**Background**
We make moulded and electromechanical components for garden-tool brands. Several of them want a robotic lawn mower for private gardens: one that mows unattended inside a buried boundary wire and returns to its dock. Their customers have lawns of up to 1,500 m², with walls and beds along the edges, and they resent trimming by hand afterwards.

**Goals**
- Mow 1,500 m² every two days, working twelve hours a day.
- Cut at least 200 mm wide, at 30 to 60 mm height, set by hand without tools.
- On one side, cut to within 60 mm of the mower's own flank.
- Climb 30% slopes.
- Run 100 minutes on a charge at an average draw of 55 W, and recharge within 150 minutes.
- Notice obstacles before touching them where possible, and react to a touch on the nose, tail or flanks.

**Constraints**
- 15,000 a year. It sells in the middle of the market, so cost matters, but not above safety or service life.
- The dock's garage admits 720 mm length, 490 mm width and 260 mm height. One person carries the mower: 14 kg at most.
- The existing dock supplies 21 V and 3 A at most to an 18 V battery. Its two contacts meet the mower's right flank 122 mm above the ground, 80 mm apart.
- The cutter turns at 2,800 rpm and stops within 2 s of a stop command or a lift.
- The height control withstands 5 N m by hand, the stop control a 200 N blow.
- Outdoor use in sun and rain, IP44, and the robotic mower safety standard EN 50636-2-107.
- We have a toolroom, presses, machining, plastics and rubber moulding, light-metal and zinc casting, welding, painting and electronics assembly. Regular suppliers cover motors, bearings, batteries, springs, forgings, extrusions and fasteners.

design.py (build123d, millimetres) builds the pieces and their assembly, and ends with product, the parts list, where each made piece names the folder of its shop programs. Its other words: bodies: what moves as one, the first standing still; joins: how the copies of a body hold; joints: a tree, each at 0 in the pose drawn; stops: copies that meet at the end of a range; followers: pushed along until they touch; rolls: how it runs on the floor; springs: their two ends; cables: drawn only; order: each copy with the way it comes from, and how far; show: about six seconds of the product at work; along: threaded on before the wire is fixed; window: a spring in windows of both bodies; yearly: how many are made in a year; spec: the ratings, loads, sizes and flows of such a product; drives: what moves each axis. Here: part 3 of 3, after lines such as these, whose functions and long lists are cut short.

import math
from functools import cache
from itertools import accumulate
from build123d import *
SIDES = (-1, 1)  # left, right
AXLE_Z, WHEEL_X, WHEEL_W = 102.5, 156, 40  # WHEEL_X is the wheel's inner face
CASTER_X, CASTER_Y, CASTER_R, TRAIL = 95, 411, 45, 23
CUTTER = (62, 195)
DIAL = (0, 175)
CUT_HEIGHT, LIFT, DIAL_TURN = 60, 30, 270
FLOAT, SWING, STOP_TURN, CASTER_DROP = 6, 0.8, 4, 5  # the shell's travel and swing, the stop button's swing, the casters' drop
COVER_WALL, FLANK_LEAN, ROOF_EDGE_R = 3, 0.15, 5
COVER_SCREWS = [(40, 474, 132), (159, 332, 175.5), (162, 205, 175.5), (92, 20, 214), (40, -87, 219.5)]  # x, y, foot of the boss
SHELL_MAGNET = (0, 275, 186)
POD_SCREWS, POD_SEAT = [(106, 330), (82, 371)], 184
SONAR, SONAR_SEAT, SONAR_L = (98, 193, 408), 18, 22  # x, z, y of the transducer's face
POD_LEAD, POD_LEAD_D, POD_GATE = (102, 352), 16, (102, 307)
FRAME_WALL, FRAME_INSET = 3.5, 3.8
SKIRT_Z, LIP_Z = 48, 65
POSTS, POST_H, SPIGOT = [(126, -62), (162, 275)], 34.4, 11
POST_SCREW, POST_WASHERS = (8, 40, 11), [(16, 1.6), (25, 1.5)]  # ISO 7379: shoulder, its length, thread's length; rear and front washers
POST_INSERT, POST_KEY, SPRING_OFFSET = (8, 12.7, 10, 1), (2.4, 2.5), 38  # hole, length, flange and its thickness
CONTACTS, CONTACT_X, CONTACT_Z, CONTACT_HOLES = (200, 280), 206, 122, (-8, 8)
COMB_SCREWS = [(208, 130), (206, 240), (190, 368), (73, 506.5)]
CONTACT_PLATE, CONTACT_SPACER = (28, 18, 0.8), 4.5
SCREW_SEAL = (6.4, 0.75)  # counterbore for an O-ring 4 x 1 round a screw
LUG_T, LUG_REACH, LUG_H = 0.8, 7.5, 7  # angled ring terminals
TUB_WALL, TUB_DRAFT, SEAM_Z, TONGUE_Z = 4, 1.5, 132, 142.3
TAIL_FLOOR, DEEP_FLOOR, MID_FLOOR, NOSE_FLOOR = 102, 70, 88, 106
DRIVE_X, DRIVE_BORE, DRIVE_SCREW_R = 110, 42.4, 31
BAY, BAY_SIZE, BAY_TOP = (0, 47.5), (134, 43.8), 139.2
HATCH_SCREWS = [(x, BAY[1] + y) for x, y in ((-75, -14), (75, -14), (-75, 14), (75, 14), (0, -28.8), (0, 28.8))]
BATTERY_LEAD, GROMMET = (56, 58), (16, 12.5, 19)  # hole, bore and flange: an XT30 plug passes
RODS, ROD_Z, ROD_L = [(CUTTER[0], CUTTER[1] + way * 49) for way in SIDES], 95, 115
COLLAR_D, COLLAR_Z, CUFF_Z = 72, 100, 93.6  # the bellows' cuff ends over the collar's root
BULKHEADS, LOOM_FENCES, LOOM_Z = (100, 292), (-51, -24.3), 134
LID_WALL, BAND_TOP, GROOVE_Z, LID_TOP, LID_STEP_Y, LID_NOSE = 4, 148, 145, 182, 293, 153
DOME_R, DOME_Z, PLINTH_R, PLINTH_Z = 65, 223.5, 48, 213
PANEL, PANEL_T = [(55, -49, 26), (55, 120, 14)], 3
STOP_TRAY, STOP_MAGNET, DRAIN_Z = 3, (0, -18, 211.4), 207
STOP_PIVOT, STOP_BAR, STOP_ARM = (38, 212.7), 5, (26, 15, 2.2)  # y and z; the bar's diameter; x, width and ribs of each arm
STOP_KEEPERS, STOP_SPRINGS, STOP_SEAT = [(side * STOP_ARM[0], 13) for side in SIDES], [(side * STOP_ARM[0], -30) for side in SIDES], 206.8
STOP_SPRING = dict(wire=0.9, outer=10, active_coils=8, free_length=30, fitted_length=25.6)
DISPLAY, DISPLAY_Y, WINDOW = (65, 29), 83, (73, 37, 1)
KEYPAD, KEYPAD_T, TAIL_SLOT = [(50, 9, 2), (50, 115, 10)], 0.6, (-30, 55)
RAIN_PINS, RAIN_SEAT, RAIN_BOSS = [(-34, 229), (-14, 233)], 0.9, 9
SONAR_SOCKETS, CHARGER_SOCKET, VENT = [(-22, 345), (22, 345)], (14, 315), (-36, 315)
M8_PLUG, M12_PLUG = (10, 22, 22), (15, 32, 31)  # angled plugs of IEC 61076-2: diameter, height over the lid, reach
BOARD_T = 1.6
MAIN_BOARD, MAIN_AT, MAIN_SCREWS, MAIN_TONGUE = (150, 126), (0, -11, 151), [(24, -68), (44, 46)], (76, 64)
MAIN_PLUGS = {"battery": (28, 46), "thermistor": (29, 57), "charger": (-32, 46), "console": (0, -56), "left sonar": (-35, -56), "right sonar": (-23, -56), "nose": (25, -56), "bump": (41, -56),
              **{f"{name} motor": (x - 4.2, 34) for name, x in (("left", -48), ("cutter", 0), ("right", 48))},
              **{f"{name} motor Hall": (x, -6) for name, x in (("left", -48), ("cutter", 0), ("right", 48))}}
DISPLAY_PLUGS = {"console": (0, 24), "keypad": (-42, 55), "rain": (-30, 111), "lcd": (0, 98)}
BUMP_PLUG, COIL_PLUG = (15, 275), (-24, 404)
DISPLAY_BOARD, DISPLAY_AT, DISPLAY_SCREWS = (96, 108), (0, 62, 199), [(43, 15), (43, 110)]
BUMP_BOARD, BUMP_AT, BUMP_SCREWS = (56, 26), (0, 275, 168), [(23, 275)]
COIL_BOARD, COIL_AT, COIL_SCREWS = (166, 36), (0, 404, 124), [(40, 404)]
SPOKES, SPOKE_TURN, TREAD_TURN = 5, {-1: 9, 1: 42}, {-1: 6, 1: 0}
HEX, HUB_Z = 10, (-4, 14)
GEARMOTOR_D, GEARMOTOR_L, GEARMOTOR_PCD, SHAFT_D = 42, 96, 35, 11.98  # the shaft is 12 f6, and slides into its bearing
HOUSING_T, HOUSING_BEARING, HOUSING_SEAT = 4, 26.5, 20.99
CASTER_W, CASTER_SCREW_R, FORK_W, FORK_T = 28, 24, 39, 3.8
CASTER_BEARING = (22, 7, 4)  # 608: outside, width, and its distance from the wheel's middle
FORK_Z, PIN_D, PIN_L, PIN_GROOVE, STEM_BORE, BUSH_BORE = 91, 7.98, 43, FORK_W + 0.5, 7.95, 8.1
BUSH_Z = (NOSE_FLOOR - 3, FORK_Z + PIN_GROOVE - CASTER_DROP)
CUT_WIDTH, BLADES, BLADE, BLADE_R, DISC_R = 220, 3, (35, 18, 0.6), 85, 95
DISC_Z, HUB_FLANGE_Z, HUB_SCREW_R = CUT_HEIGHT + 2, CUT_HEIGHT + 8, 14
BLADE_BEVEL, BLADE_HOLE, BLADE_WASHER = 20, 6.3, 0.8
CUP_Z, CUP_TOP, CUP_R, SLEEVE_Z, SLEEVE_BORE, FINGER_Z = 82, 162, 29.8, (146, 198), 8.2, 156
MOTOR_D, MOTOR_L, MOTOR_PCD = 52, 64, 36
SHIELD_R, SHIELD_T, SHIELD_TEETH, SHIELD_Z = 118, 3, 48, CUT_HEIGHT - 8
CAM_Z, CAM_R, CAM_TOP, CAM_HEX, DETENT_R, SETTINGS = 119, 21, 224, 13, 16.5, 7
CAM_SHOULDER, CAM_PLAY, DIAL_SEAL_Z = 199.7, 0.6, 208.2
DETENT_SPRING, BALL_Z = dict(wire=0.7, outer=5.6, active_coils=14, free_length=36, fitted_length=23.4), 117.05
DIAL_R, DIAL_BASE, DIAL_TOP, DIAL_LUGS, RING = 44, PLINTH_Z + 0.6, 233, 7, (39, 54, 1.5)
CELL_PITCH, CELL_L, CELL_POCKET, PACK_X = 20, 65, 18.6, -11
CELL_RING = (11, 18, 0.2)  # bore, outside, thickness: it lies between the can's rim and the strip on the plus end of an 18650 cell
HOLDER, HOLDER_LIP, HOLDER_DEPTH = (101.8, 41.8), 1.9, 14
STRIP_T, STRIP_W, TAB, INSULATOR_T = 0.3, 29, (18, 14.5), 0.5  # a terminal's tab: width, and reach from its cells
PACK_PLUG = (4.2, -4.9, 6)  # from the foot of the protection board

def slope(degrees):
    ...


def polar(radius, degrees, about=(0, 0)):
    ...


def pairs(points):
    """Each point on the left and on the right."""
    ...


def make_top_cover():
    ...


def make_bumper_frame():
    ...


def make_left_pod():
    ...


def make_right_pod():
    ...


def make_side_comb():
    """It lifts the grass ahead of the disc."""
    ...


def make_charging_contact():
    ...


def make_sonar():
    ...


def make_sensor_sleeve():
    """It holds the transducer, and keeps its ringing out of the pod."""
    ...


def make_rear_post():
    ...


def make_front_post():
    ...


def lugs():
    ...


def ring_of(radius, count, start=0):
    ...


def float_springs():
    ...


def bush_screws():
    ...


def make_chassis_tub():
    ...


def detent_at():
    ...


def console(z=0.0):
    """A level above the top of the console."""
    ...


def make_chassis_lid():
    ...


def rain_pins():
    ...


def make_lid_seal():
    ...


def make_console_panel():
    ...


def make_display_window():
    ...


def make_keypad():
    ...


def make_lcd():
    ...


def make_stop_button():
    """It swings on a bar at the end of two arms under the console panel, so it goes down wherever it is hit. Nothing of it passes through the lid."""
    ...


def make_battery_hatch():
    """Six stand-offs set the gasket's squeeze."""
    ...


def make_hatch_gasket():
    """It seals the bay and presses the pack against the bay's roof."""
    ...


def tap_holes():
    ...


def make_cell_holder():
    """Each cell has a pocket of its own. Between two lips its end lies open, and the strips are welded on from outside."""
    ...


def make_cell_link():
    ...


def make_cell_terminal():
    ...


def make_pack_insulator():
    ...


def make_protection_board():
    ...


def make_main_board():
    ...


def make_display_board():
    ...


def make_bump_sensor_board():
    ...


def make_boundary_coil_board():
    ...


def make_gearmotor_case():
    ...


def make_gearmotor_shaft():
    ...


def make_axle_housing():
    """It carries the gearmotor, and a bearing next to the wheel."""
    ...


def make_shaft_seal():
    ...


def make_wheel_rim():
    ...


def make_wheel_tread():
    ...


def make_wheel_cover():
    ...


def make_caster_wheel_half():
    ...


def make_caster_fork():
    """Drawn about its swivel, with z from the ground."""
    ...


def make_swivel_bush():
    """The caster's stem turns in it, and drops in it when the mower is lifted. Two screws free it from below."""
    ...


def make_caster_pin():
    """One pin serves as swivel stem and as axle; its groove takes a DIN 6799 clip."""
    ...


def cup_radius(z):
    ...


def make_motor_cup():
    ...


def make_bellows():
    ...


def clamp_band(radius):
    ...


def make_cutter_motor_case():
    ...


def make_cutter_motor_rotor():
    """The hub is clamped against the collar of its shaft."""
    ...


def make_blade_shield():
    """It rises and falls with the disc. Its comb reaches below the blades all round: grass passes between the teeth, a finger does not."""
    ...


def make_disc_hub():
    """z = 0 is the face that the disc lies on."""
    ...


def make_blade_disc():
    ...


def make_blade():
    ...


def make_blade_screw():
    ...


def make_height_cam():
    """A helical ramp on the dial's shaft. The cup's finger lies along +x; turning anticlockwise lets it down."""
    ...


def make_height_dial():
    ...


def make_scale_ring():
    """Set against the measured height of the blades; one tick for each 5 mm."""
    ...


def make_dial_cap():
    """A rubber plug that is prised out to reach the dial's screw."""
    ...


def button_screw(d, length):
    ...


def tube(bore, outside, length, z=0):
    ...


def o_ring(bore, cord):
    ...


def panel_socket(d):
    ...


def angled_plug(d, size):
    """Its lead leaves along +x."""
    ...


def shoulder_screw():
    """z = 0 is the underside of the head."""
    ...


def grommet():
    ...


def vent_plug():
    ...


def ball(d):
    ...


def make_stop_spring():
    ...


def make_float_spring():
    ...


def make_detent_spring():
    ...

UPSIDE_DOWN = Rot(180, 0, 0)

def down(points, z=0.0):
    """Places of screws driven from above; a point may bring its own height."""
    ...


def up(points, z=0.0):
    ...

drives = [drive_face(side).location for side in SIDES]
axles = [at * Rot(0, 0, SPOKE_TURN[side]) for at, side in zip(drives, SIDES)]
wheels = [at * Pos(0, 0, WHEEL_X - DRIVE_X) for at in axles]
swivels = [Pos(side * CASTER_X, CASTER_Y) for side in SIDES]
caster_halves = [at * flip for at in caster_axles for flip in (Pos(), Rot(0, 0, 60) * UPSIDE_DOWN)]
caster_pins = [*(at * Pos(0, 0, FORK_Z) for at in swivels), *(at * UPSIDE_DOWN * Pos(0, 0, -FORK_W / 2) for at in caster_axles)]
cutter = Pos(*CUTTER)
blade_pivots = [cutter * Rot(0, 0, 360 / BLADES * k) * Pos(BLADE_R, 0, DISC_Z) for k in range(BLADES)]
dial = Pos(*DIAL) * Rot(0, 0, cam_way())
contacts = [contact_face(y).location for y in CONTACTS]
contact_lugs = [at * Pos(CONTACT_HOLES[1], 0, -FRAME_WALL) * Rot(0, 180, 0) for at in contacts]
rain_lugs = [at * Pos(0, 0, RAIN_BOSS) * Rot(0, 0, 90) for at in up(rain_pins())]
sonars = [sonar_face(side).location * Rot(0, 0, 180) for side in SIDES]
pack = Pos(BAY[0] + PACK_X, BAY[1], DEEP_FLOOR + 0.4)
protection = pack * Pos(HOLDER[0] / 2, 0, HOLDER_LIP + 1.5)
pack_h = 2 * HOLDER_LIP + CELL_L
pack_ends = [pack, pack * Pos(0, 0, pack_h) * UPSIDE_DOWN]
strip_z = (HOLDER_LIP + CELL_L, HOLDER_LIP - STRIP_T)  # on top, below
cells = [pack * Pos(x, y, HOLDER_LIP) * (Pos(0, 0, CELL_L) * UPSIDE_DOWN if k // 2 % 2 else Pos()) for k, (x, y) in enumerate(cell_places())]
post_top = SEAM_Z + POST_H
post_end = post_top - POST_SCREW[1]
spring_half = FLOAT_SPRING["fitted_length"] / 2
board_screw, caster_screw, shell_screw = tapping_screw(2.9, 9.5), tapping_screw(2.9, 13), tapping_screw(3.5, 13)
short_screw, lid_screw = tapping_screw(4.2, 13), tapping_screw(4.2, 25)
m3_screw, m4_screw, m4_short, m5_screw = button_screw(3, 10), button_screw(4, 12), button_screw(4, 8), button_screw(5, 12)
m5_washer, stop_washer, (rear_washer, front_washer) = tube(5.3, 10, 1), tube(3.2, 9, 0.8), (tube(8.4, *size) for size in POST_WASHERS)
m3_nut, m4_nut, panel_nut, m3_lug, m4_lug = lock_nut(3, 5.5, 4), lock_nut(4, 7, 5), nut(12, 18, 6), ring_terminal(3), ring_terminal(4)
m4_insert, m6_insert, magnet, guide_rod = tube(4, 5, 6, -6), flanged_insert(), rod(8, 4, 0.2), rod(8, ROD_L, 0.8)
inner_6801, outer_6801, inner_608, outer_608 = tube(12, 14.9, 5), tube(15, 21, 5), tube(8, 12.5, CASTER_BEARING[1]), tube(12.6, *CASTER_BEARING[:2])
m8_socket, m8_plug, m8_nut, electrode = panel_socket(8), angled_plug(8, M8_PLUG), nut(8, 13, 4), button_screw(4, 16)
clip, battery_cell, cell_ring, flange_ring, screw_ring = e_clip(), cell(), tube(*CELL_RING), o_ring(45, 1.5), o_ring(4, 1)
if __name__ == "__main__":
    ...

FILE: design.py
    motor_case, motor_shaft, axle_housing, shaft_seal = make_gearmotor_case(), make_gearmotor_shaft(), make_axle_housing(), make_shaft_seal()
    rim, tread, wheel_cover = make_wheel_rim(), make_wheel_tread(), make_wheel_cover()
    fork, wheel_half, caster_pin, bush = make_caster_fork(), make_caster_wheel_half(), make_caster_pin(), make_swivel_bush()
    blade, blade_screw, stop_spring = make_blade(), make_blade_screw(), make_stop_spring()
    holder, link, terminal, insulator = make_cell_holder(), make_cell_link(), make_cell_terminal(), make_pack_insulator()
    contact, sonar, sleeve = make_charging_contact(), make_sonar(), make_sensor_sleeve()
    rear_post, front_post, float_spring = make_rear_post(), make_front_post(), make_float_spring()
    m4_washer, post_screw, spacer = tube(4.3, 9, BLADE_WASHER), shoulder_screw(), tube(3.2, CONTACT_SPACER, FRAME_WALL)
    assembly = Compound(children=[
        Pos() * make_chassis_tub(),  # Chassis tub-1
        Pos() * make_chassis_lid(),  # Chassis lid-1
        Pos(0, 0, GROOVE_Z - 1.35) * make_lid_seal(),  # Lid seal-1
        *[at * lid_screw for at in down([p[:2] for p in lugs()], GROOVE_Z - 1)],  # Lid screw
        *[at * m8_socket for at in down(SONAR_SOCKETS, LID_NOSE)],  # Sonar socket
        *[at * Rot(0, 0, 90) * m8_plug for at in down(SONAR_SOCKETS, LID_NOSE)],  # Sonar plug
        *[at * m8_nut for at in up(SONAR_SOCKETS, LID_NOSE - LID_WALL)],  # Sonar socket nut
        Pos(*CHARGER_SOCKET, LID_NOSE) * panel_socket(12),  # Charger socket-1
        Pos(*CHARGER_SOCKET, LID_NOSE) * angled_plug(12, M12_PLUG),  # Charger plug-1
        Pos(*VENT, LID_NOSE) * vent_plug(),  # Vent plug-1
        *[at * panel_nut for at in up([CHARGER_SOCKET, VENT], LID_NOSE - LID_WALL)],  # Panel nut
        *[at * Pos(0, 0, -RAIN_SEAT) * electrode for at in down(rain_pins())],  # Rain electrode
        *[at * Pos(0, 0, -RAIN_SEAT - SCREW_SEAL[1] / 2) * screw_ring for at in down(rain_pins())],  # Electrode seal
        *[at * m4_lug for at in rain_lugs],  # Electrode terminal
        *[at * Pos(0, 0, LUG_T) * m4_nut for at in rain_lugs],  # Electrode nut
        console() * make_console_panel(),  # Console panel-1
        console(PANEL_T - KEYPAD_T - 1) * Pos(0, DISPLAY_Y) * make_display_window(),  # Display window-1
        console(PANEL_T - KEYPAD_T) * make_keypad(),  # Keypad-1
        Pos() * make_stop_button(),  # Stop button-1
        Pos(*STOP_MAGNET) * magnet,  # Stop magnet-1
        *[at * stop_spring for at in down(STOP_SPRINGS, STOP_SEAT)],  # Stop spring
        *[at * stop_washer for at in down(STOP_KEEPERS, STOP_PIVOT[1])],  # Stop washer
        *[at * board_screw for at in down(STOP_KEEPERS, STOP_PIVOT[1] + 0.8)],  # Stop screw
        Pos(*MAIN_AT) * make_main_board(),  # Main board-1
        Pos(*COIL_AT) * make_boundary_coil_board(),  # Boundary coil board-1
        Pos(*DISPLAY_AT) * Pos(0, 0, BOARD_T) * Rot(0, 180, 0) * make_display_board(),  # Display board-1
        Pos(0, DISPLAY_Y, DISPLAY_AT[2] + BOARD_T) * make_lcd(),  # LCD module-1
        Pos(*BUMP_AT) * Pos(0, 0, BOARD_T) * Rot(0, 180, 0) * make_bump_sensor_board(),  # Bump sensor board-1
        *[at * board_screw for at in [*down(pairs(MAIN_SCREWS), MAIN_AT[2] + BOARD_T), *down(pairs(COIL_SCREWS), COIL_AT[2] + BOARD_T),
                                      *up(pairs(DISPLAY_SCREWS), DISPLAY_AT[2]), *up(pairs(BUMP_SCREWS), BUMP_AT[2])]],  # Board screw
        *[at * battery_cell for at in cells],  # Battery cell
        *[at * Pos(0, 0, CELL_L - CELL_RING[2]) * cell_ring for at in cells],  # Cell ring
        *[at * holder for at in pack_ends],  # Cell holder
        *[pack * Pos(*at, strip_z[k % 2]) * link for k, at in enumerate(tap_holes())],  # Cell link
        *[pack * Rot(0, 0, 90 - 90 * side) * Pos(2 * CELL_PITCH, 0, strip_z[side < 0]) * terminal for side in SIDES],  # Cell terminal
        *[at * Pos(0, 0, strip_z[1] - INSULATOR_T) * insulator for at in pack_ends],  # Pack insulator
        Pos(*BATTERY_LEAD, BAY_TOP) * grommet(),  # Battery grommet-1
        protection * make_protection_board(),  # Battery protection board-1
        Pos(0, 0, DEEP_FLOOR - 2) * make_hatch_gasket(),  # Hatch gasket-1
        Pos(0, 0, DEEP_FLOOR) * make_battery_hatch(),  # Battery hatch-1
        *[at * shell_screw for at in up(HATCH_SCREWS, DEEP_FLOOR - 5)],  # Hatch screw
        *[at * motor_case for at in drives],  # Wheel gearmotor
        *[at * motor_shaft for at in axles],  # Wheel shaft
        *[at * axle_housing for at in drives],  # Axle housing
        *[at * Pos(0, 0, 0.55) * flange_ring for at in drives],  # Housing seal
        *[at * p * screw_ring for at in drives for p in down(ring_of(GEARMOTOR_PCD / 2, 4), SCREW_SEAL[1] / 2)],  # Gearmotor screw seal
        *[at * Pos(0, 0, HOUSING_BEARING) * outer_6801 for at in drives],  # Wheel bearing outer ring
        *[at * Pos(0, 0, HOUSING_BEARING) * inner_6801 for at in drives],  # Wheel bearing inner ring
        *[at * Pos(0, 0, HOUSING_BEARING + 5.3) * shaft_seal for at in drives],  # Shaft seal
        *[at * p * m3_screw for at in drives for p in down(ring_of(GEARMOTOR_PCD / 2, 4), HOUSING_T)],  # Gearmotor screw
        *[at * p * shell_screw for at in drives for p in down(ring_of(DRIVE_SCREW_R, 4, 45), HOUSING_T)],  # Housing screw
        *[at * rim for at in wheels],  # Wheel rim
        *[at * Pos(0, 0, WHEEL_X - DRIVE_X) * Rot(0, 0, TREAD_TURN[side]) * tread for at, side in zip(drives, SIDES)],  # Wheel tread
        *[at * wheel_cover for at in wheels],  # Wheel cover
        *[at * Pos(0, 0, HUB_Z[1] + 3.5) * m5_washer for at in wheels],  # Wheel washer
        *[at * Pos(0, 0, HUB_Z[1] + 4.5) * m5_screw for at in wheels],  # Wheel screw
        *[at * bush for at in swivels],  # Swivel bush
        *[at * shell_screw for at in up(bush_screws(), BUSH_Z[0])],  # Bush screw
        *[at * Pos(0, 0, FORK_Z + PIN_L) * magnet for at in swivels],  # Lift magnet
        *[at * fork for at in swivels],  # Caster fork
        *[at * caster_pin for at in caster_pins],  # Caster pin
        *[at * Pos(0, 0, PIN_GROOVE) * Rot(0, 0, 90) * clip for at in caster_pins],  # Caster clip
        *[at * wheel_half for at in caster_halves],  # Caster wheel half
        *[at * Pos(0, 0, CASTER_BEARING[2]) * outer_608 for at in caster_halves],  # Caster bearing outer ring
        *[at * Pos(0, 0, CASTER_BEARING[2]) * inner_608 for at in caster_halves],  # Caster bearing inner ring
        *[at * p * caster_screw for at in caster_halves for p in down(ring_of(CASTER_SCREW_R, 3), 3.5)],  # Caster wheel screw
        *[at * guide_rod for at in down(RODS, ROD_Z)],  # Guide rod
        cutter * make_motor_cup(),  # Motor cup-1
        cutter * make_bellows(),  # Bellows-1
        cutter * Pos(0, 0, CUFF_Z + 1.5) * clamp_band(COLLAR_D / 2 + 1.2),  # Lower bellows clamp-1
        cutter * Pos(0, 0, SLEEVE_Z[0] + 2) * clamp_band(cup_radius(SLEEVE_Z[0]) + 1.15),  # Upper bellows clamp-1
        cutter * Pos(0, 0, CUP_Z + 2.43) * flange_ring,  # Motor seal-1
        cutter * make_cutter_motor_case(),  # Cutter motor-1
        cutter * make_cutter_motor_rotor(),  # Cutter motor rotor-1
        cutter * make_blade_shield(),  # Blade shield-1
        *[cutter * at * m4_screw for at in up(ring_of(MOTOR_PCD / 2, 4, 45), CUP_Z - SHIELD_T)],  # Cutter motor screw
        cutter * Pos(0, 0, HUB_FLANGE_Z) * make_disc_hub(),  # Disc hub-1
        cutter * Pos(0, 0, HUB_FLANGE_Z - 4) * m5_washer,  # Hub washer-1
        cutter * Pos(0, 0, HUB_FLANGE_Z - 4) * UPSIDE_DOWN * button_screw(5, 10),  # Hub screw-1
        cutter * make_blade_disc(),  # Blade disc-1
        *[cutter * at * m4_short for at in up(ring_of(HUB_SCREW_R, 3, 60), HUB_FLANGE_Z - 3)],  # Disc screw
        *[at * UPSIDE_DOWN * m4_insert for at in blade_pivots],  # Blade insert
        *[at * Pos(0, 0, -BLADE_WASHER) * m4_washer for at in blade_pivots],  # Blade washer
        *[at * Pos(0, 0, -BLADE_WASHER) * blade_screw for at in blade_pivots],  # Blade screw
        *[at * Pos(0, 0, CUT_HEIGHT - DISC_Z) * blade for at in blade_pivots],  # Blade

        dial * make_height_cam(),  # Height cam-1
        Pos(*detent_at(), MID_FLOOR + TUB_WALL) * make_detent_spring(),  # Detent spring-1
        Pos(*detent_at(), BALL_Z) * ball(6),  # Detent ball-1
        Pos(*DIAL, DIAL_SEAL_Z + 1.2) * o_ring(16, 2),  # Dial seal-1
        dial * make_height_dial(),  # Height dial-1
        dial * Pos(0, 0, CAM_TOP + 2.5) * short_screw,  # Dial screw-1
        Pos(*DIAL, DIAL_TOP - RING[2]) * Rot(0, 0, 90) * make_scale_ring(),  # Scale ring-1
        dial * Pos(0, 0, DIAL_TOP - RING[2]) * make_dial_cap(),  # Dial cap-1
        Pos() * make_bumper_frame(),  # Bumper frame-1
        Pos() * make_top_cover(),  # Top cover-1
        *[at * Pos(0, 0, 4) * shell_screw for at in up(pairs(COVER_SCREWS))],  # Cover screw
        Pos(*SHELL_MAGNET) * magnet,  # Shell magnet-1
        Pos() * make_left_pod(),  # Left sensor pod-1
        Pos() * make_right_pod(),  # Right sensor pod-1
        *[at * shell_screw for at in up(pairs(POD_SCREWS), POD_SEAT - COVER_WALL)],  # Pod screw
        *[at * sonar for at in sonars],  # Ultrasonic sensor
        *[at * sleeve for at in sonars],  # Sensor sleeve
        Pos() * make_side_comb(),  # Side comb-1
        *[at * shell_screw for at in up(COMB_SCREWS, SKIRT_Z - 3)],  # Comb screw
        *[at * contact for at in contacts],  # Charging contact
        *[at * Pos(v, 0, CONTACT_PLATE[2]) * m3_screw for at in contacts for v in CONTACT_HOLES],  # Contact screw
        *[at * Pos(CONTACT_HOLES[1], 0, -FRAME_WALL) * spacer for at in contacts],  # Contact spacer
        *[at * m3_lug for at in contact_lugs],  # Contact terminal
        *[at * Pos(v, 0, -FRAME_WALL - lug) * UPSIDE_DOWN * m3_nut for at in contacts for v, lug in zip(CONTACT_HOLES, (0, LUG_T))],  # Contact nut
        *[at * m6_insert for at in up(pairs(POSTS), post_top)],  # Post insert
        *[at * rear_post for at in down(pairs(POSTS[:1]), SEAM_Z)],  # Rear post
        *[at * front_post for at in down(pairs(POSTS[1:]), SEAM_Z)],  # Front post
        *[Pos(x, y - spring_half, SEAM_Z) * Rot(-90, 0, 0) * float_spring for x, y in float_springs()],  # Float spring
        *[at * rear_washer for at in down(pairs(POSTS[:1]), post_end)],  # Rear post washer
        *[at * front_washer for at in down(pairs(POSTS[1:]), post_end)],  # Front post washer
        *[at * post_screw for at in up(pairs(POSTS), post_end)],  # Post screw
    ])


# ---------------------------------------------------------------- The product

def made(folder, material, finish, **more):
    return {"folder": folder, "material": material, "finish": finish, **more}


def bought(name, finish=None, **more):
    return {"bought": name, **({"finish": finish} if finish else {}), **more}


def thread(d, pitch, start, end, male=False):
    return {"male": male, "d": d, "pitch": pitch, "from": list(start), "to": list(end)}


def copies(name, *numbers):
    """Copies 1 to n, or from the first number to the second."""
    first, last = numbers if len(numbers) == 2 else (1, numbers[0])
    return [f"{name}-{k}" for k in range(first, last + 1)]


BLACK, GRAPHITE, WHITE, RED, STEEL = "#1c1c1e plastic", "#2e2f31 plastic", "#e6e6e6 plastic", "#d8222c plastic", "stainless steel"
GEARMOTOR = "brushless geared motor 18 V 20 W, 42 mm, 104:1 planetary, with Hall encoder"
CUTTER_MOTOR = "brushless motor 18 V 80 W 2800 rpm with Hall encoder"
shaft_end, rotor_end = WHEEL_X - DRIVE_X + HUB_Z[1], HUB_FLANGE_Z - 2.7

pieces = {
    "Chassis tub": made("chassis_tub", "PA6-GF30", BLACK),
    "Chassis lid": made("chassis_lid", "PC-ABS", BLACK),
    "Lid seal": bought("silicone cord 3.5 mm, spliced to a ring", "black rubber", material="silicone"),
    "Lid screw": bought("TAPPING 4.2x25", STEEL),
    "Sonar socket": bought("sealed panel socket M8, 4 pins, with its O-ring", "nickel", material="brass C360", grams=5,
                           threads=[thread(8, 1, (0, 0, 0), (0, 0, -11), True), thread(8, 1, (0, 0, 3.5), (0, 0, 11), True)]),
    "Sonar plug": bought("sealed angled cable plug M8, 4 pins", BLACK, material="PA6", grams=6, threads=[thread(8, 1, (0, 0, 4), (0, 0, 11))]),
    "Sonar socket nut": bought("ISO4035 M8x1"),
    "Charger socket": bought("sealed panel socket M12, T-coded, 63 V 12 A, with its O-ring", "nickel", material="brass C360", grams=11,
                             threads=[thread(12, 1.5, (0, 0, 0), (0, 0, -11), True), thread(12, 1, (0, 0, 3.5), (0, 0, 11), True)]),
    "Charger plug": bought("sealed angled cable plug M12, T-coded, 63 V 12 A", BLACK, material="PA6", grams=16, threads=[thread(12, 1, (0, 0, 4), (0, 0, 11))]),
    "Vent plug": bought("membrane vent plug M12x1.5, with its O-ring", BLACK, material="PA6", grams=3, threads=[thread(12, 1.5, (0, 0, 0), (0, 0, -11), True)]),
    "Panel nut": bought("ISO4035 M12x1.5"),
    "Rain electrode": bought("ISO7380 M4x16", STEEL),
    "Electrode seal": bought("ORING 4x1"),
    "Electrode terminal": bought("angled ring terminal M4, tinned", "nickel", material="copper", grams=0.6),
    "Electrode nut": bought("ISO10511 M4", STEEL),
    "Console panel": made("console_panel", "ASA", BLACK),
    "Display window": made("display_window", "PC", "clear"),
    "Keypad": bought("membrane keypad, 9 keys with on/off and start, with flat tail", GRAPHITE, material="PET", grams=8),
    "Stop button": made("stop_button", "ASA", RED),
    "Stop magnet": bought("MAGNET 8x4"),
    "Stop spring": made("stop_spring", "stainless steel 304", STEEL),
    "Stop washer": bought("large washer 3.2 x 9 x 0.8, ISO 7093", STEEL, material="stainless steel", grams=0.3),
    "Stop screw": bought("TAPPING 2.9x9.5", STEEL),
    "Main board": made("main_board", "FR4", "green"),
    "Boundary coil board": made("boundary_coil_board", "FR4", "green"),
    "Display board": made("display_board", "FR4", "green"),
    "LCD module": bought("graphic LCD module 128 x 64, 3.3 V", "#8d918a plastic", material="glass", grams=32),
    "Bump sensor board": made("bump_sensor_board", "FR4", "green"),
    "Board screw": bought("TAPPING 2.9x9.5"),
    "Battery cell": bought("lithium-ion cell 18650, 3.6 V 2.9 Ah", "nickel", material="steel DC01", grams=47),
    "Cell ring": bought("self-adhesive insulating ring for an 18650 cell, fish paper, 11 x 18 x 0.2", "dark green paint", material="card", grams=0.04),
    "Cell holder": made("cell_holder", "PC-ABS V0", BLACK),
    "Cell link": made("cell_link", "steel DC01", "steel", flexible=True),  # links and terminals are cut from strip that comes nickel plated
    "Cell terminal": made("cell_terminal", "steel DC01", "steel", flexible=True),
    "Pack insulator": made("pack_insulator", "PC", "black plastic", flexible=True),
    "Battery grommet": bought("rubber grommet for a 16 mm hole in a 3 mm wall, bore 12.5", "black rubber", material="rubber EPDM", grams=1),
    "Battery protection board": bought("protection board with thermistor, its socket and an XT30 socket for a 5S2P lithium-ion battery 18 V 5.8 Ah, 15 A", "green", material="FR4", grams=12),
    "Hatch gasket": made("hatch_gasket", "foam", "black foam"),
    "Battery hatch": made("battery_hatch", "PA6-GF30", BLACK),
    "Hatch screw": bought("TAPPING 3.5x13", STEEL),
    "Wheel gearmotor": bought(GEARMOTOR, "zinc steel", material="steel", grams=690, threads=[thread(3, 0.5, (x, y, 0), (x, y, -8)) for x, y in ring_of(GEARMOTOR_PCD / 2, 4)]),
    "Wheel shaft": bought(GEARMOTOR, STEEL, material="stainless steel", grams=60, threads=[thread(5, 0.8, (0, 0, shaft_end), (0, 0, shaft_end - 12))]),
    "Axle housing": made("axle_housing", "zinc", "black paint"),
    "Housing seal": bought("ORING 45x1.5"),
    "Gearmotor screw seal": bought("ORING 4x1"),
    "Wheel bearing outer ring": bought("BEARING 6801"),
    "Wheel bearing inner ring": bought("BEARING 6801"),
    "Shaft seal": bought("lip seal 12 x 21 x 4", "black rubber", material="rubber NBR", grams=2),
    "Gearmotor screw": bought("ISO7380 M3x10 thread lock", STEEL),
    "Housing screw": bought("TAPPING 3.5x13", STEEL),
    "Wheel rim": made("wheel_rim", "PA6-GF30", BLACK),
    "Wheel tread": made("wheel_tread", "TPU", RED),
    "Wheel cover": made("wheel_cover", "PP", BLACK),
    "Wheel washer": bought("ISO7089 M5", STEEL),
    "Wheel screw": bought("ISO7380 M5x12 thread lock", STEEL),
    "Swivel bush": made("swivel_bush", "acetal (POM)", BLACK),
    "Bush screw": bought("TAPPING 3.5x13", STEEL),
    "Lift magnet": bought("MAGNET 8x4"),
    "Caster fork": made("caster_fork", "zinc", "black paint"),
    "Caster pin": made("caster_pin", "stainless steel 304", STEEL),
    "Caster clip": bought("DIN6799 7", STEEL),
    "Caster wheel half": made("caster_wheel_half", "PA6", BLACK),
    "Caster bearing outer ring": bought("BEARING 608 2RS", STEEL),
    "Caster bearing inner ring": bought("BEARING 608 2RS", STEEL),
    "Caster wheel screw": bought("TAPPING 2.9x13", STEEL),
    "Guide rod": bought(f"ground stainless steel shaft 8 h7 x {ROD_L}", STEEL, material="stainless steel 304", grams=45),
    "Motor cup": made("motor_cup", "PA6-GF30", BLACK),
    "Bellows": made("bellows", "rubber EPDM", "black rubber"),
    "Lower bellows clamp": bought("cable tie 4.6 x 300, clamp", BLACK, material="PA6", grams=2),
    "Upper bellows clamp": bought("cable tie 4.6 x 250, clamp", BLACK, material="PA6", grams=2),
    "Cutter motor": bought(CUTTER_MOTOR, "aluminium", material="aluminium", grams=440, threads=[thread(4, 0.7, (x, y, CUP_Z + 3), (x, y, CUP_Z + 11)) for x, y in ring_of(MOTOR_PCD / 2, 4, 45)]),
    "Cutter motor rotor": bought(CUTTER_MOTOR, STEEL, material="steel", grams=190, threads=[thread(5, 0.8, (0, 0, rotor_end), (0, 0, rotor_end + 11))]),
    "Motor seal": bought("ORING 45x1.5"),
    "Blade shield": made("blade_shield", "PA6-GF30", BLACK),
    "Cutter motor screw": bought("ISO7380 M4x12 thread lock", STEEL),
    "Disc hub": made("disc_hub", "aluminium 6061-T6", "anodised aluminium"),
    "Hub washer": bought("ISO7089 M5", STEEL),
    "Hub screw": bought("ISO7380 M5x10 thread lock", STEEL),
    "Blade disc": made("blade_disc", "PA6-GF30", BLACK),
    "Disc screw": bought("ISO7380 M4x8 thread lock", STEEL),
    "Blade insert": bought("INSERT M4x6"),
    "Blade washer": bought("ISO7089 M4", STEEL),
    "Blade screw": made("blade_screw", "stainless steel 304", STEEL, threads=[thread(4, 0.7, (0, 0, 0.7), (0, 0, 7), True)]),  # its thread also gets a locking patch
    "Blade": made("blade", "stainless steel 420", STEEL),
    "Height cam": made("height_cam", "acetal (POM)", WHITE),
    "Detent spring": made("detent_spring", "stainless steel 304", STEEL),
    "Detent ball": bought("BALL 6", STEEL),
    "Dial seal": bought("ORING 16x2"),
    "Height dial": made("height_dial", "ASA", BLACK),
    "Dial screw": bought("TAPPING 4.2x13", STEEL),
    "Scale ring": made("scale_ring", "ASA", RED),
    "Dial cap": made("dial_cap", "rubber EPDM", GRAPHITE),
    "Bumper frame": made("bumper_frame", "ASA", GRAPHITE),
    "Top cover": made("top_cover", "ASA", WHITE),
    "Cover screw": bought("TAPPING 3.5x13", STEEL),
    "Shell magnet": bought("MAGNET 8x4"),
    "Left sensor pod": made("left_pod", "ASA", BLACK),
    "Right sensor pod": made("right_pod", "ASA", BLACK),
    "Pod screw": bought("TAPPING 3.5x13", STEEL),
    "Ultrasonic sensor": bought("ultrasonic sensor 40 kHz 5 V, transducer and board in a potted case", BLACK, material="ABS", grams=18),
    "Sensor sleeve": made("sensor_sleeve", "silicone", "black rubber"),
    "Side comb": made("side_comb", "PP", BLACK),
    "Comb screw": bought("TAPPING 3.5x13", STEEL),
    "Charging contact": made("charging_contact", "phosphor bronze", "nickel"),
    "Contact screw": bought("ISO7380 M3x10", STEEL),
    "Contact spacer": bought("brass spacer 3.2 x 4.5 x 3.5, nickel plated", "nickel", material="brass C360", grams=0.2),  # nut and screw press on metal only
    "Contact terminal": bought("angled ring terminal M3, tinned", "nickel", material="copper", grams=0.5),
    "Contact nut": bought("ISO10511 M3", STEEL),
    "Post insert": bought("flanged brass heat-set insert M6 x 12.7, knurl 8.7 for an 8.0 hole", "brass", material="brass C360", grams=2.8, threads=[thread(6, 1, (0, 0, 0), (0, 0, -POST_INSERT[1]))]),
    "Rear post": made("rear_post", "acetal (POM)", BLACK),
    "Front post": made("front_post", "acetal (POM)", BLACK),
    "Float spring": made("float_spring", "stainless steel 304", STEEL),
    "Rear post washer": bought("ISO7089 M8", STEEL),
    "Front post washer": bought("large washer 8.4 x 25 x 1.5", STEEL, material="stainless steel", grams=5.2),
    # the shoulder bears on the insert's flange; a liquid lock would craze the ASA round it
    "Post screw": bought("shoulder screw ISO 7379 8 x 40 M6, nylon patch", STEEL, material="stainless steel", grams=23, threads=[thread(6, 1, (0, 0, -POST_SCREW[1]), (0, 0, -sum(POST_SCREW[1:])), True)]),
}

bodies = {
    "chassis": ["Chassis tub-1"],
    "shell": ["Bumper frame-1", "Top cover-1", "Left sensor pod-1", "Right sensor pod-1", "Side comb-1", "Shell magnet-1", *copies("Cover screw", 10), *copies("Pod screw", 4),
              *copies("Comb screw", 4), *copies("Ultrasonic sensor", 2), *copies("Sensor sleeve", 2), *copies("Charging contact", 2), *copies("Contact screw", 4),
              *copies("Contact spacer", 2), *copies("Contact terminal", 2), *copies("Contact nut", 4), *copies("Post insert", 4), *copies("Rear post", 2), *copies("Front post", 2),
              *copies("Rear post washer", 2), *copies("Front post washer", 2), *copies("Post screw", 4)],
    "cutter carrier": ["Motor cup-1", "Cutter motor-1", "Motor seal-1", "Blade shield-1", "Upper bellows clamp-1", *copies("Cutter motor screw", 4)],
    "disc": ["Cutter motor rotor-1", "Disc hub-1", "Hub washer-1", "Hub screw-1", "Blade disc-1", *copies("Disc screw", 3), *copies("Blade insert", BLADES), *copies("Blade washer", BLADES), *copies("Blade screw", BLADES)],
    **{f"blade {k}": [f"Blade-{k}"] for k in range(1, BLADES + 1)},
    "dial": ["Height cam-1", "Height dial-1", "Dial screw-1", "Scale ring-1", "Dial cap-1"],
    "detent": ["Detent ball-1"],
    "stop button": ["Stop button-1", "Stop magnet-1"],
}

joins = [
    ["Console panel-1", "Chassis lid-1", "glue"], ["Display window-1", "Console panel-1", "glue"], ["Keypad-1", "Console panel-1", "glue"],
    ["LCD module-1", "Display board-1", "solder"], ["Stop magnet-1", "Stop button-1", "glue"], ["Shell magnet-1", "Top cover-1", "glue"],
    ["Scale ring-1", "Height dial-1", "glue"], ["Dial cap-1", "Height dial-1", "press"],
    ["Lower bellows clamp-1", "Bellows-1", "clamp"], ["Bellows-1", "Chassis tub-1", "clamp"],
    ["Battery protection board-1", "Cell holder-1", "glue"], ["Cell terminal-2", "Battery protection board-1", "solder"],
    ["Pack insulator-1", "Cell link-2", "glue"], ["Pack insulator-2", "Cell link-1", "glue"],
    *[[name, "Chassis tub-1", "press"] for name in copies("Guide rod", 2)],
    *[[name, "Blade disc-1", "press"] for name in copies("Blade insert", BLADES)],  # the knurled inserts are melted in
    *[[name, "Bumper frame-1", "press"] for name in copies("Post insert", 4)],
    *[[f"Caster bearing outer ring-{k}", f"Caster wheel half-{k}", "press"] for k in range(1, 5)],
    *[[f"Cell ring-{k}", f"Battery cell-{k}", "glue"] for k in range(1, 11)],
    *[[f"Cell link-{k + 1}", cell_name, "weld"] for k in range(4) for cell_name in copies("Battery cell", 2 * k + 1, 2 * k + 4)],
    *[[f"Cell terminal-{k + 1}", cell_name, "weld"] for k in range(2) for cell_name in copies("Battery cell", 8 * k + 1, 8 * k + 2)],
]

X, Y, Z = [1, 0, 0], [0, 1, 0], [0, 0, 1]
joints = [
    # a knock on the nose or tail slides the shell; one on a flank swings it about its left rear post
    {"name": "shell float", "type": "turn-slide", "on": "chassis", "moves": "shell", "at": [*pairs(POSTS)[0], SEAM_Z], "axis": Y, "about": Z, "range": {"slide": [-FLOAT, FLOAT], "turn": [-SWING, SWING]}},
    {"name": "height dial", "type": "hinge", "on": "chassis", "moves": "dial", "at": [*DIAL, PLINTH_Z], "axis": Z, "range": [0, DIAL_TURN], "holds_by": ["Detent ball-1", "Height cam-1"]},
    {"name": "detent", "type": "slide", "on": "chassis", "moves": "detent", "at": [*detent_at(), BALL_Z], "axis": Z, "range": [-1.2, 0]},
    {"name": "cutter lift", "type": "slide", "on": "chassis", "moves": "cutter carrier", "at": [*CUTTER, CUP_TOP], "axis": Z, "range": [-LIFT, 2]},
    {"name": "cutter", "type": "hinge", "on": "cutter carrier", "moves": "disc", "at": [*CUTTER, CUP_Z], "axis": Z},
    *[{"name": f"blade {k + 1}", "type": "hinge", "on": "disc", "moves": f"blade {k + 1}", "at": [*polar(BLADE_R, 360 / BLADES * k, CUTTER), CUT_HEIGHT], "axis": Z, "holds_by": "load"} for k in range(BLADES)],
    {"name": "stop", "type": "hinge", "on": "chassis", "moves": "stop button", "at": [0, *STOP_PIVOT], "axis": X, "range": [0, STOP_TURN]},
]

for n, (side, hand) in enumerate(zip(SIDES, ("left", "right")), 1):
    bodies[f"{hand} wheel"] = [f"{name}-{n}" for name in ("Wheel shaft", "Wheel bearing inner ring", "Wheel rim", "Wheel tread", "Wheel cover", "Wheel washer", "Wheel screw")]
    bodies[f"{hand} caster"] = [f"Caster fork-{n}", f"Lift magnet-{n}", *(f"{name}-{k}" for name in ("Caster pin", "Caster clip") for k in (n, n + 2)), *copies("Caster bearing inner ring", 2 * n - 1, 2 * n)]
    bodies[f"{hand} caster wheel"] = [*copies("Caster wheel half", 2 * n - 1, 2 * n), *copies("Caster bearing outer ring", 2 * n - 1, 2 * n), *copies("Caster wheel screw", 6 * n - 5, 6 * n)]
    joins += [[f"Wheel tread-{n}", f"Wheel rim-{n}", "overmould"], [f"Wheel cover-{n}", f"Wheel rim-{n}", "snap"], [f"Wheel bearing outer ring-{n}", f"Axle housing-{n}", "press"],
              [f"Wheel bearing inner ring-{n}", f"Wheel shaft-{n}", "glue"],  # anaerobic retaining compound, so that no press loads the gearbox
              [f"Shaft seal-{n}", f"Axle housing-{n}", "press"], [f"Caster pin-{n}", f"Caster fork-{n}", "press"],
              [f"Lift magnet-{n}", f"Caster pin-{n}", "glue"], [f"Sensor sleeve-{n}", f"{hand.title()} sensor pod-1", "press"], [f"Ultrasonic sensor-{n}", f"Sensor sleeve-{n}", "press"]]
    joints += [
        {"name": f"{hand} wheel", "type": "hinge", "on": "chassis", "moves": f"{hand} wheel", "at": [side * WHEEL_X, 0, AXLE_Z], "axis": [-1, 0, 0]},
        {"name": f"{hand} swivel", "type": "turn-slide", "on": "chassis", "moves": f"{hand} caster", "at": [side * CASTER_X, CASTER_Y, BUSH_Z[0]], "axis": Z,
         "range": {"slide": [-CASTER_DROP, 0]}, "holds_by": "load", "lifted": True},
        {"name": f"{hand} caster wheel", "type": "hinge", "on": f"{hand} caster", "moves": f"{hand} caster wheel", "at": [side * CASTER_X, CASTER_Y - TRAIL, CASTER_R], "axis": [-1, 0, 0]},
    ]

ABOVE, BELOW = [0, 0, 1], [0, 0, -1]


def put(names, way=None, travel=30, **more):
    return {"put": names if isinstance(names, list) else [names], **({"from": list(way), "travel": travel} if way else {}), **more}


def group(name, *steps):
    return {"group": name, "steps": list(steps)}


def drive_steps(n, side):
    out, back, four = [side, 0, 0], [-side, 0, 0], (4 * n - 3, 4 * n)
    return [group(f"drive {n}", put(f"Axle housing-{n}"), put([f"Wheel bearing outer ring-{n}", f"Wheel bearing inner ring-{n}"], out, 20),
                  put(copies("Gearmotor screw seal", *four), back, 10), put([f"Wheel gearmotor-{n}", f"Wheel shaft-{n}"], back, 70),
                  put(copies("Gearmotor screw", *four), out, 45), put(f"Shaft seal-{n}", out, 35), put(f"Housing seal-{n}", back, 105)),
            put(f"@drive {n}", out, 170), put(copies("Housing screw", *four), out, 20)]


def caster_steps(n, side):
    first = 6 * n - 5
    halves = [group(f"half {k}", put(f"Caster wheel half-{k}"), put([f"Caster bearing outer ring-{k}", f"Caster bearing inner ring-{k}"], [way, 0, 0], 15)) for k, way in ((2 * n - 1, -side), (2 * n, side))]
    return [group(f"caster wheel {n}", *halves, put(f"@half {2 * n - 1}"), put(f"@half {2 * n}", [-side, 0, 0], 20),
                  put(copies("Caster wheel screw", first, first + 2), [side, 0, 0], 28), put(copies("Caster wheel screw", first + 3, first + 5), [-side, 0, 0], 28)),
            group(f"caster {n}", put(f"Caster fork-{n}"), put(f"Caster pin-{n}", BELOW, 110), put(f"@caster wheel {n}", BELOW, 70),
                  put(f"Caster pin-{n + 2}", [side, 0, 0], 50), put(f"Caster clip-{n + 2}", [0, -side, 0], 30),
                  put(f"Swivel bush-{n}", ABOVE, 40), put(f"Caster clip-{n}", [0, -1, 0], 20), put(f"Lift magnet-{n}", ABOVE, 10)),
            put(f"@caster {n}", BELOW, 85), put([f"Bush screw-{n}", f"Bush screw-{n + 2}"], BELOW, 20)]


def cell_steps(n):
    plus_end = BELOW if (n - 1) // 2 % 2 else ABOVE
    return [group(f"cell {n}", put(f"Battery cell-{n}"), put(f"Cell ring-{n}", plus_end, 10)), put(f"@cell {n}", ABOVE, 20)]


def wheel_steps(n, side):
    out = [side, 0, 0]
    return [group(f"wheel {n}", put(f"Wheel rim-{n}"), put(f"Wheel tread-{n}", in_place="poured")),  # the tread is injected over the rim
            put(f"@wheel {n}", out, 40), put(f"Wheel washer-{n}", out, 30), put(f"Wheel screw-{n}", out, 40), put(f"Wheel cover-{n}", out, 50)]


def pod_steps(n, hand):
    return [group(f"sensor {n}", put(f"Ultrasonic sensor-{n}"), put(f"Sensor sleeve-{n}", Y, 15)),
            group(f"pod {n}", put(f"{hand} sensor pod-1"), put(f"@sensor {n}", path=[[0, -8, 0], [0, 0, -45]])), put(f"@pod {n}", ABOVE, 70)]


order = [
    put("Chassis tub-1"), put("Battery grommet-1", ABOVE, 10), *drive_steps(1, -1), *drive_steps(2, 1), *caster_steps(1, -1), *caster_steps(2, 1),
    put(copies("Guide rod", 2), ABOVE, 65), put("Bellows-1", ABOVE, 130), put("Lower bellows clamp-1", in_place="tied"),
    put("Detent spring-1", ABOVE, 130), put("Detent ball-1", ABOVE, 105), put("Height cam-1", ABOVE, 110),
    put("Motor cup-1", ABOVE, 145), put("Upper bellows clamp-1", in_place="tied"), put("Motor seal-1", ABOVE, 140), put(["Cutter motor-1", "Cutter motor rotor-1"], ABOVE, 160),
    put("Blade shield-1", BELOW, 30), put(copies("Cutter motor screw", 4), BELOW, 35),
    put("Disc hub-1", BELOW, 25), put("Hub washer-1", BELOW, 15), put("Hub screw-1", BELOW, 20),
    group("disc", put("Blade disc-1"), put(copies("Blade insert", BLADES), BELOW, 10), put(copies("Blade washer", BLADES), BELOW, 10),
          put(copies("Blade", BLADES), BELOW, 10), put(copies("Blade screw", BLADES), BELOW, 15)),
    put("@disc", BELOW, 25), put(copies("Disc screw", 3), BELOW, 20),
    put(["Main board-1", "Boundary coil board-1"], ABOVE, 110), put(copies("Board screw", 6), ABOVE, 40),
    group("lid", put("Chassis lid-1"), put("Lid seal-1", BELOW, 20), put([*copies("Sonar socket", 2), "Charger socket-1", "Vent plug-1"], ABOVE, 20),
          put([*copies("Sonar socket nut", 2), *copies("Panel nut", 2)], BELOW, 25),
          put(copies("Electrode seal", 2), ABOVE, 20), put(copies("Rain electrode", 2), ABOVE, 25), put(copies("Electrode terminal", 2), BELOW, 70), put(copies("Electrode nut", 2), BELOW, 70),
          put(copies("Stop spring", 2), ABOVE, 20), group("button", put("Stop button-1"), put("Stop magnet-1", BELOW, 25)), put("@button", ABOVE, 50),
          put(copies("Stop washer", 2), ABOVE, 20), put(copies("Stop screw", 2), ABOVE, 25),
          put(["Console panel-1", "Dial seal-1"], ABOVE, 25), put("Display window-1", ABOVE, 20), put("Keypad-1", ABOVE, 20),
          group("display", put("Display board-1"), put("LCD module-1", ABOVE, 10)), put("@display", BELOW, 85), put("Bump sensor board-1", BELOW, 45), put(copies("Board screw", 7, 12), BELOW, 80)),
    put("@lid", ABOVE, 100), put(copies("Lid screw", 12), ABOVE, 30),
    put("Height dial-1", ABOVE, 20), put("Dial screw-1", ABOVE, 25), put("Scale ring-1", ABOVE, 10), put("Dial cap-1", ABOVE, 10),
    group("battery", put("Cell holder-1"), *[step for n in range(1, 11) for step in cell_steps(n)], put("Cell holder-2", ABOVE, 20),
          put(["Cell terminal-1", "Cell link-2", "Cell link-4"], BELOW, 10), put(["Cell link-1", "Cell link-3", "Cell terminal-2"], ABOVE, 10),
          put("Battery protection board-1", X, 10), put("Pack insulator-1", BELOW, 10), put("Pack insulator-2", ABOVE, 10)),
    put("@battery", BELOW, 85), put("Hatch gasket-1", BELOW, 15), put("Battery hatch-1", BELOW, 15), put(copies("Hatch screw", 6), BELOW, 25),
    *wheel_steps(1, -1), *wheel_steps(2, 1),
    group("cover", put("Top cover-1"), put("Shell magnet-1", BELOW, 20), *pod_steps(1, "Left"), *pod_steps(2, "Right"), put(copies("Pod screw", 4), BELOW, 25)),
    group("shell", put("Bumper frame-1"), put(copies("Post insert", 4), BELOW, 20), put(copies("Contact spacer", 2), X, 20), put(copies("Charging contact", 2), X, 20),
          put(copies("Contact screw", 4), X, 20), put(copies("Contact terminal", 2), [-1, 0, 0], 15), put(copies("Contact nut", 4), [-1, 0, 0], 15), put("Side comb-1", BELOW, 30), put(copies("Comb screw", 4), BELOW, 20),
          put("@cover", ABOVE, 160), put(copies("Cover screw", 10), BELOW, 25)),
    put(copies("Float spring", 2), ABOVE, 20), put([*copies("Rear post", 2), *copies("Front post", 2)], ABOVE, 20),
    put([*copies("Sonar plug", 2), "Charger plug-1"], ABOVE, 20),  # the shell's leads are long enough for it to hang 300 mm above its place meanwhile
    put("@shell", ABOVE, 200), put(copies("Rear post washer", 2), BELOW, 70), put(copies("Front post washer", 2), path=[[0, 0, -30], [0, 20, 0], [0, 0, -100]]), put(copies("Post screw", 4), BELOW, 70),
]
BEND = 3.4  # cable diameters


def cable(d, finish, *corners):
    """Straight runs and bends. A corner that is not on the chassis names its body after x, y, z."""
    points, owners = [Vector(c[:3]) for c in corners], [c[3] if c[3:] else "chassis" for c in corners]
    ways = [(b - a).normalized() for a, b in zip(points, points[1:])]
    through = [(owners[0], points[0], ways[0])]
    for owner, point, before, after in zip(owners[1:], points[1:], ways, ways[1:]):
        leg = BEND * d * slope(before.get_angle(after) / 2)
        through += [(owner, point - before * leg, before), (owner, point + after * leg, after)]
    through.append((owners[-1], points[-1], ways[-1]))
    return {"d": d, "finish": finish, "through": [[owner, [round(v, 2) for v in at], [round(v, 3) for v in way]] for owner, at, way in through]}


def ribbon(count, step, d, *corners):
    """Cores, or twisted pairs, side by side."""
    return [cable(d, SIGNAL, *(tuple(Vector(corner) + Vector(step) * (k - (count - 1) / 2)) for corner in corners)) for k in range(count)]


def into(plug, z, pin=0):
    """From a level above the main board down into one of its sockets."""
    x, y = MAIN_PLUGS[plug]
    return (x + pin, y, z), (x + pin, y, MAIN_AT[2] + BOARD_T + 3)


def loom(lane, z, turn):
    """Back along the left of the tub, past the height cam, and up over the main board."""
    return (-lane, 240, LOOM_Z), (-lane, 125, LOOM_Z), (18 - lane, 75, z), (18 - lane, turn, z)


def cell_tap(k):
    """An insulated sense wire from the k-th link, through the holder and between the rows of cells to the protection board."""
    (x, y, _), middle, high = (pack * Pos(*tap_holes()[k])).position, pack.position.Z + pack_h / 2, -1 if k % 2 else 1
    level = middle + high * (2 + 3 * (k // 2))
    return cable(1.1, SIGNAL, (x, y, middle + high * CELL_L / 2), (x, y, level), (protection.position.X, y, level))


def pack_return(side):
    """The negative terminal reaches the protection board by two insulated cores of 0.8 mm2, one on each side; the positive one is soldered to it."""
    x0, x1, y, z = pack.position.X - 2 * CELL_PITCH - TAB[1] + 1.3, protection.position.X + 0.8, BAY[1] + side * 20.25, pack.position.Z + pack_h / 2
    return cable(1.8, LEAD, (x0, BAY[1] + side * 6, pack.position.Z + HOLDER_LIP), (x0, BAY[1] + side * 6, z), (x0, y, z), (x1, y, z), (x1, BAY[1] + side * 10, z))


def battery_lead(d, finish, shift, end):
    """It is folded twice beside the pack, which is plugged in outside the bay, and rises through the grommet."""
    x, y, z = (protection * Pos(*PACK_PLUG) * Pos(0, 0, 24)).position
    fold = (BAY_SIZE[0] / 2 - 6, BAY[1] - 14.5)
    way = [(x, y, z), (x, y, BAY_TOP - 5), (*fold, BAY_TOP - 5), (*fold, DEEP_FLOOR + 4), (*BATTERY_LEAD, DEEP_FLOOR + 4), (*BATTERY_LEAD, end[0][2])]
    return cable(d, finish, *((x + shift[0], y + shift[1], z) for x, y, z in way), *end)


def service_loop(side):
    """An ultrasonic sensor's lead lies in a spiral on the lid's nose, 350 mm long from the pod to its plug."""
    (x, y), (r, top, reach), z = SONAR_SOCKETS[1], M8_PLUG, LID_NOSE + 2.5
    pod = [(SONAR[0], SONAR[2] - SONAR_L, 190), (*POD_LEAD, 190), (*POD_LEAD, z)]
    spiral = [(POD_LEAD[0], 380, z), (78, 380, z), (78, 326, z), (124, 326, z), (124, 408, z), (x + 20, 408, z), (x, 390, LID_NOSE + top - r / 2), (x, y + reach, LID_NOSE + top - r / 2)]
    return cable(3, SIGNAL, *((side * x, y, z, "shell") for x, y, z in pod), *((side * x, y, z) for x, y, z in spiral))


# Supply: the pack gives 18 V (15 to 21 V) and up to 15 A through its protection board, which watches each cell pair and the thermistor.
#   18 V, fused at 15 A: three bridges on the main board; each wheel motor takes 2 A at its peak torque, the cutter motor 9 A.
#   21 V, 3 A at most from the dock's constant-current charger: side contacts, 5 A fuse, charge switch, shunt, diode, pack (4.15 V a cell at most).
#     The controller closes the switch between 5 and 45 C at the pack's thermistor, and opens it when the current has fallen to 0.3 A.
#   Switched 18 V, 1 A: all the rails below. The on/off key turns it on and the controller holds it; in the dock it comes from the charger.
#     When it is off the bridges have no gate supply, and the pack gives only leakage.
#   12 V, 0.1 A: gate drivers.
#   5 V, 3 A: Hall sensors of the motors, ultrasonic sensors, buzzer.
#   3.3 V, 0.8 A: controller, radio, inertial sensor, the display and bump sensor boards, and the nose board with its coils and lift sensors.
# Each motor has a three-core lead from its bridge, which brakes it by shorting the windings, and a five-core lead for its Hall sensors.
# The stop button's second channel trips a latch that takes all three bridges from the controller and shorts the motors, until the start key is pressed.
# The console's ribbon carries the LCD, the keypad with its on/off and start keys, the rain electrodes and both channels of the stop button.
# It has a fold, so that the lid can be raised to unplug it. The leads from the shell end in sealed plugs on the lid: M8 for the sensors, M12 for the charger.
LEAD, SIGNAL, PLUS = "black rubber", "grey rubber", "red rubber"
cables = [
    *[cell_tap(k) for k in range(4)],
    *[pack_return(side) for side in SIDES],
    *[battery_lead(2.6, finish, (1.2 * pin, 2.2 * pin), into("battery", 174, -2.5 * pin)) for finish, pin in zip((LEAD, PLUS), SIDES)],
    battery_lead(1.6, SIGNAL, (2.2, -1.6), into("thermistor", 166)),
    cable(5, LEAD, (52, 180, 149, "cutter carrier"), (52, 180, 195, "cutter carrier"), (26, 135, 195), (10, 100, 176), *into("cutter motor", 176)),
    cable(3, SIGNAL, (63, 177, 149, "cutter carrier"), (63, 177, 190, "cutter carrier"), (38, 135, 190), (20, 100, 172), (12, 20, 172), *into("cutter motor Hall", 172)),
    *ribbon(14, (2, 0, 0), 1.4, (*DISPLAY_PLUGS["console"], DISPLAY_AT[2] - 3), (*DISPLAY_PLUGS["console"], 190.5), (0, 62, 190.5), (0, 62, 180.7), (0, -36, 180.7), *into("console", 171)),
    cable(0.3, SIGNAL, (*TAIL_SLOT, 217), (*TAIL_SLOT, 207), (-52, TAIL_SLOT[1], 207), (-52, TAIL_SLOT[1], DISPLAY_AT[2] - 1), (*DISPLAY_PLUGS["keypad"], DISPLAY_AT[2] - 1)),
    *[cable(1.4, finish, (x, y - LUG_REACH, z - RAIN_BOSS - LUG_H), (x, y - LUG_REACH, 183), (DISPLAY_PLUGS["rain"][0] + pin, 200, 183),
            *((DISPLAY_PLUGS["rain"][0] + pin, DISPLAY_PLUGS["rain"][1], level) for level in (183, DISPLAY_AT[2] - 3)))
      for (x, y, z), finish, pin in zip(rain_pins(), (LEAD, PLUS), SIDES)],
    *ribbon(3, (1.6, 0, 1.5), 1.5, (*BUMP_PLUG, BUMP_AT[2] - 3), (*BUMP_PLUG, LOOM_Z), *loom(28, 167.5, -20), *into("bump", 167.5)),
    *ribbon(3, (1.6, 0, 1.5), 1.5, (*COIL_PLUG, COIL_AT[2] + BOARD_T + 3), (*COIL_PLUG, LOOM_Z), *loom(40, 171.5, -28), *into("nose", 171.5)),
]
socket_foot = LID_NOSE - 5

for side, hand, lane, outlet in zip(SIDES, ("left", "right"), (43.5, 36.5), (6, 12.5)):
    at, back = SONAR_SOCKETS[side > 0], side * (DRIVE_X - GEARMOTOR_L)
    cables += [
        cable(4, LEAD, (back, outlet, AXLE_Z + 8), (0, outlet, AXLE_Z + 8), (0, outlet, 138), (side * 83, 10, 138), (side * 83, 10, 172), *into(f"{hand} motor", 172)),
        cable(3, SIGNAL, (back, -1, AXLE_Z + 10), (side * 3.6, -1, AXLE_Z + 10), (side * 3.6, -1, 135), (side * 82, -6, 135), (side * 82, -6, 170), *into(f"{hand} motor Hall", 170)),
        service_loop(side),
        cable(3, SIGNAL, (*at, socket_foot), (*at, LOOM_Z), *loom(lane, 167.5, -25), *into(f"{hand} sonar", 167.5)),
    ]
for finish, pin, lug in zip((LEAD, PLUS), SIDES, contact_lugs):
    (x, y), end = (CHARGER_SOCKET[0], CHARGER_SOCKET[1] + 1.15 * pin), (lug * Pos(LUG_REACH, 0, LUG_H)).position
    low, high, out, turn = LID_NOSE + 8 + 1.15 * pin, LID_NOSE + M12_PLUG[1] - M12_PLUG[0] / 2, 173.5 + 1.2 * pin, 60 + 1.2 * pin
    rise = [(out, end.Y, end.Z)] if pin < 0 else [(187, end.Y, end.Z), (185.5, end.Y, 146)]
    cables += [
        cable(2.2, finish, *((*corner, "shell") for corner in (end, *rise, (out, end.Y + 8 * (pin > 0), low), (out, 309, low))),
              (133, 309, low), (133, 392, low), (turn, 392, low), (turn, y, low), (turn, y, high), (x + M12_PLUG[2], y, high)),
        cable(2.2, finish, (x, y, socket_foot), (x, y, LOOM_Z), *loom(32.2 + 1.2 * pin, 176 + 1.2 * pin, 60), *into("charger", 176 + 1.2 * pin, 2 * pin)),
    ]

product = {
    "name": "Robotic lawn mower",
    "yearly": 15000,
    "pieces": pieces,
    "bodies": bodies,
    "joins": joins,
    "joints": joints,
    "stops": [
        {"joint": "shell float.slide", "at": -FLOAT, "between": ["Bumper frame-1", "Chassis tub-1"]},
        {"joint": "shell float.slide", "at": FLOAT, "between": ["Front post-1", "Chassis tub-1"]},
        *[{"joint": "shell float.turn", "at": way * SWING, "between": ["Front post-1", "Chassis tub-1"]} for way in SIDES],
        *[{"joint": f"{hand} swivel.slide", "at": end, "between": [f"{name}-{n}", f"Swivel bush-{n}"]}
          for n, hand in enumerate(("left", "right"), 1) for end, name in ((-CASTER_DROP, "Caster clip"), (0, "Caster fork"))],
        {"joint": "height dial", "at": 0, "between": ["Height cam-1", "Motor cup-1"]},
        {"joint": "height dial", "at": DIAL_TURN, "between": ["Height cam-1", "Motor cup-1"]},
        {"joint": "stop", "at": 0, "between": ["Stop button-1", "Stop washer-1"]},
        {"joint": "stop", "at": STOP_TURN, "between": ["Stop button-1", "Chassis lid-1"]},
    ],
    "followers": [
        {"joint": "cutter lift", "between": ["Motor cup-1", "Height cam-1"], "toward": -1},
        {"joint": "detent", "between": ["Detent ball-1", "Height cam-1"], "toward": 1},
    ],
    "springs": [
        *[{"copy": f"Stop spring-{n}", "from": ["chassis", [x, y, STOP_SEAT]], "to": ["stop button", [x, y, STOP_SEAT + STOP_SPRING["fitted_length"]]]} for n, (x, y) in enumerate(STOP_SPRINGS, 1)],
        {"copy": "Detent spring-1", "from": ["chassis", [*detent_at(), MID_FLOOR + TUB_WALL]], "to": ["detent", [*detent_at(), MID_FLOOR + TUB_WALL + DETENT_SPRING["fitted_length"]]]},
        {"copy": "Bellows-1", "from": ["chassis", [*CUTTER, CUFF_Z]], "to": ["cutter carrier", [*CUTTER, SLEEVE_Z[0] + 8]]},  # a boot that folds with the lift
        *[{"copy": f"Float spring-{n}", "from": ["chassis", [x, y - spring_half, SEAM_Z]], "to": ["shell", [x, y + spring_half, SEAM_Z]], "window": True} for n, (x, y) in enumerate(float_springs(), 1)],
    ],
    "drives": [
        *[{"joint": f"{hand} wheel", "by": [f"Wheel gearmotor-{n}", f"Wheel shaft-{n}"], "rated": 3, "peak": 6, "speed": 210} for n, hand in enumerate(("left", "right"), 1)],
        {"joint": "cutter", "by": ["Cutter motor-1", "Cutter motor rotor-1"], "rated": 0.25, "peak": 0.5, "speed": 16800},
    ],
    "rolls": {"along": Y, "wheels": [[f"{hand} wheel", f"Wheel tread-{n}"] for n, hand in enumerate(("left", "right"), 1)]
              + [[f"{hand} caster wheel", *copies("Caster wheel half", 2 * n - 1, 2 * n)] for n, hand in enumerate(("left", "right"), 1)]},
    "cables": cables,
    "order": order,
    "show": [
        {"move": {"height dial": 180}, "seconds": 1.2},
        {"move": {"roll": 500, "cutter": 3600}, "seconds": 2.5, "steady": True},
        {"move": {"shell float.slide": -FLOAT}, "seconds": 0.3},
        {"move": {"shell float.slide": 0, "roll": 250, "cutter": 5400, "left swivel.turn": 180, "right swivel.turn": 180}, "seconds": 1.5},
        {"move": {"shell float.turn": SWING}, "seconds": 0.2},
        {"move": {"shell float.turn": 0}, "seconds": 0.2},
        {"move": {"stop": STOP_TURN}, "seconds": 0.3},
        {"move": {"stop": 0}, "seconds": 0.3},
    ],
    "spec": {"size": [441, 644, 236], "grams": 12100, "volts": 18, "watts": 55, "ip": 44, "run_hours": 1.67, "use": "outdoor", "rpm": 2800,
             "work": [{"drive": "height dial", "by": "hand", "out": "cutter lift", "travel": LIFT}],
             "loads": [{"joint": "height dial", "newton_metres": 5}, {"joint": "stop", "newtons": 200}]},
}
